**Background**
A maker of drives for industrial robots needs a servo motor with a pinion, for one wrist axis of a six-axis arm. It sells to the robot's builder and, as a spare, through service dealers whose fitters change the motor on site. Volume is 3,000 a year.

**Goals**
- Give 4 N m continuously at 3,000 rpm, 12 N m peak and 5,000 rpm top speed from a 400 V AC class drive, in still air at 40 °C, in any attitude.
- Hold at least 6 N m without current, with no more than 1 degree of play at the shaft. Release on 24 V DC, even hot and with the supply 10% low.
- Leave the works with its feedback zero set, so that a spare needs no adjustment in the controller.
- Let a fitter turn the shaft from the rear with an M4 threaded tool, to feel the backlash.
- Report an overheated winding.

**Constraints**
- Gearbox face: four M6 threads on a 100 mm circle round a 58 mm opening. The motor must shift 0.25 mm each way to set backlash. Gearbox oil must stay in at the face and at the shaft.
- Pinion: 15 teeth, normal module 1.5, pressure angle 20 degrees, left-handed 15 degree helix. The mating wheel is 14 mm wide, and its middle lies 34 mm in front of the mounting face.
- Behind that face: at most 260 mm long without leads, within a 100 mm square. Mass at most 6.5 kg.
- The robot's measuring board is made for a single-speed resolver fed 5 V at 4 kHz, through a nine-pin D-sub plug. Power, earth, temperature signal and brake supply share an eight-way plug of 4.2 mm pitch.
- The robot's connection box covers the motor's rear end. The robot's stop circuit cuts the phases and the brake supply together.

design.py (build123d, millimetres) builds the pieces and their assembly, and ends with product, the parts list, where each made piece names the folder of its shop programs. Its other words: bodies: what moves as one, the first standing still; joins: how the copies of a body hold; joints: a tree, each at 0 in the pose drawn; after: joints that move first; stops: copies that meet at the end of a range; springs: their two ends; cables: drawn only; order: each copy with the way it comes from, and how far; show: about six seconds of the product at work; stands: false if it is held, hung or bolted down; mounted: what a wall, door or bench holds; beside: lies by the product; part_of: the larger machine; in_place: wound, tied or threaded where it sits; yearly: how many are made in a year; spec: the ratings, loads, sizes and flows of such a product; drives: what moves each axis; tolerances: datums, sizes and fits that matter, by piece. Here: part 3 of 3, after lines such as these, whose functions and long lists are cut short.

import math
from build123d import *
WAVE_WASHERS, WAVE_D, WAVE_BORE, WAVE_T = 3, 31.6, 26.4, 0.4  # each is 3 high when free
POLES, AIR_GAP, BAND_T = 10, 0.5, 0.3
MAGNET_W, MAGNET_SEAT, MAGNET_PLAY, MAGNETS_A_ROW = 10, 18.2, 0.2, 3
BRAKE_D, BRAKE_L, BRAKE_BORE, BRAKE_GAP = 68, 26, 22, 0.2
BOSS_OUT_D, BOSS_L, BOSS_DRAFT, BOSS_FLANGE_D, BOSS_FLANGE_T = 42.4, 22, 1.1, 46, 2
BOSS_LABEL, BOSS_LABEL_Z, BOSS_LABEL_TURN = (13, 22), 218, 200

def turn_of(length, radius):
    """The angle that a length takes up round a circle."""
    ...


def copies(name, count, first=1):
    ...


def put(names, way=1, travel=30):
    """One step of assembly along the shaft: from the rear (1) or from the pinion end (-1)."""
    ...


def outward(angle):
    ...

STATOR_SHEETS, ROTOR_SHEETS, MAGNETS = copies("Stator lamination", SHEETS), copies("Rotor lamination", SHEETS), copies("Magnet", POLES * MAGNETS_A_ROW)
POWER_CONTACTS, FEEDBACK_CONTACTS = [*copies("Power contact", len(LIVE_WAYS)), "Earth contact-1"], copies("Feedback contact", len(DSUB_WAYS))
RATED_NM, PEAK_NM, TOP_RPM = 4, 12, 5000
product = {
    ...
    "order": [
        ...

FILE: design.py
        {"group": "rotor", "steps": [
            {"put": ["Shaft-1"]}, put("Balance ring-1", travel=210), put("@rotor core", travel=210), put("Balance ring-2", travel=100),
            *[{"put": [magnet], "from": outward(k // MAGNETS_A_ROW * 360 / POLES), "travel": 15} for k, magnet in enumerate(MAGNETS)],
            {"put": ["Magnet band-1"], "in_place": "wound"},
            {"put": ["Brake key-1"], "from": outward(0), "travel": 8}, put("Brake hub-1", travel=85),
            # The brake goes on in full view with its coil fed, so that the chamfers centre the free disc on the hub
            put("@brake", travel=80),
            # The bearing and the resolver's rotor are pressed on while the shaft's bare front end stands on the anvil
            put(["Rear bearing outer ring-1", "Rear bearing inner ring-1"], travel=40),
            put("Tolerance ring-1"), {"put": ["Resolver key-1"], "from": outward(0), "travel": 8}, put("Resolver rotor-1")]},
        {"group": "rear end", "steps": [{"put": ["Rear housing-1"]}, put("Earth lug-1", -1, 50), put("Lock washer-5", -1, 50), put("Earth screw-1", -1, 50)]},
        {"group": "resolver", "steps": [{"put": ["Resolver housing-1"]}, put("Resolver pin-1", -1), put("Resolver stator-1"), put("Clamp ring-1")]},
        {"group": "front end", "steps": [
            {"put": ["Front shield-1"]}, put(["Front bearing outer ring-1", "Front bearing inner ring-1"], travel=40),
            put("Bearing plate-1"), put(copies("Plate screw", 3), travel=40), put("@stator", travel=40), put(copies("Front screw", 4), -1, 40)]},
        # The rotor stands between two centres and the front end comes over it; a sleeve through the seal's bore presses on the bearing's inner ring
        {"put": ["@rotor"]}, put("@front end", -1, 215), put("Circlip-1", -1, 40), put("Shaft seal-1", -1),
        # The pinion is pushed on over its key while the shaft still stands on the rear centre, and its screw draws it up the taper: no bearing takes the load
        {"put": ["Pinion key-1"], "from": outward(0), "travel": 8}, put("Pinion-1", -1), put("Pinion washer-1", -1), put("Pinion screw-1", -1),
        # The housing waits on the rear centre's quill while the leads are laid in the brake's notch and through the gland's hole; they are drawn after it as it closes
        put("@rear end", travel=80), put(copies("Rear screw", 4), travel=60), put(copies("Lock washer", 4)), put(copies("Brake screw", 4)),
        put(["Gland body-1", "Gland seal-1", "Gland nut-1"]),
        *[put(name) for name in copies("Wave washer", WAVE_WASHERS)], put("@resolver"),
        # With the brake open, a direct current from U to V holds the rotor; the resolver housing is turned to read zero, and only then clamped
        put(copies("Clamp washer", 4)), put(copies("Clamp screw", 4)),
        # The contacts are crimped on the leads and then pushed into their plugs
        put(["Power plug-1", *POWER_CONTACTS]), put(["Feedback plug shell-1", "Feedback plug insulator-1", *FEEDBACK_CONTACTS]),
        {"put": ["Code label-1", "Rating label-1"], "from": [0, 0, 1], "travel": 20},
        {"put": ["Resolver label-1"], "from": outward(BOSS_LABEL_TURN + turn_of(BOSS_LABEL[1], BOSS_OUT_D)), "travel": 20},
        {"put": ["O-ring-1", "Label backing-1", "Shock label-1"], "from": [0, 0, 1], "travel": 20}, {"put": ["Heat label-1"], "from": [0, 0, 1], "travel": 20},
    ],
    "show": [
        {"move": {"brake": BRAKE_GAP}, "seconds": 0.4},
        {"move": {"shaft": 720}, "seconds": 2.6},
        {"move": {"shaft": 270}, "seconds": 1.6},
        {"move": {"shaft": 360}, "seconds": 1},
        {"move": {"brake": 0}, "seconds": 0.4},
    ],
    "spec": {
        "grams": 5800,
        "size": [None, None, None],
        "volts": 400,
        "watts": 1250,
        "mates": [["Front shield-1", "PCD 100"]],
        "loads": [{"joint": "shaft", "newton_metres": PEAK_NM}, {"on": "Pinion-1", "newtons": 1100, "way": [0, 0, -1]}],
    },
}
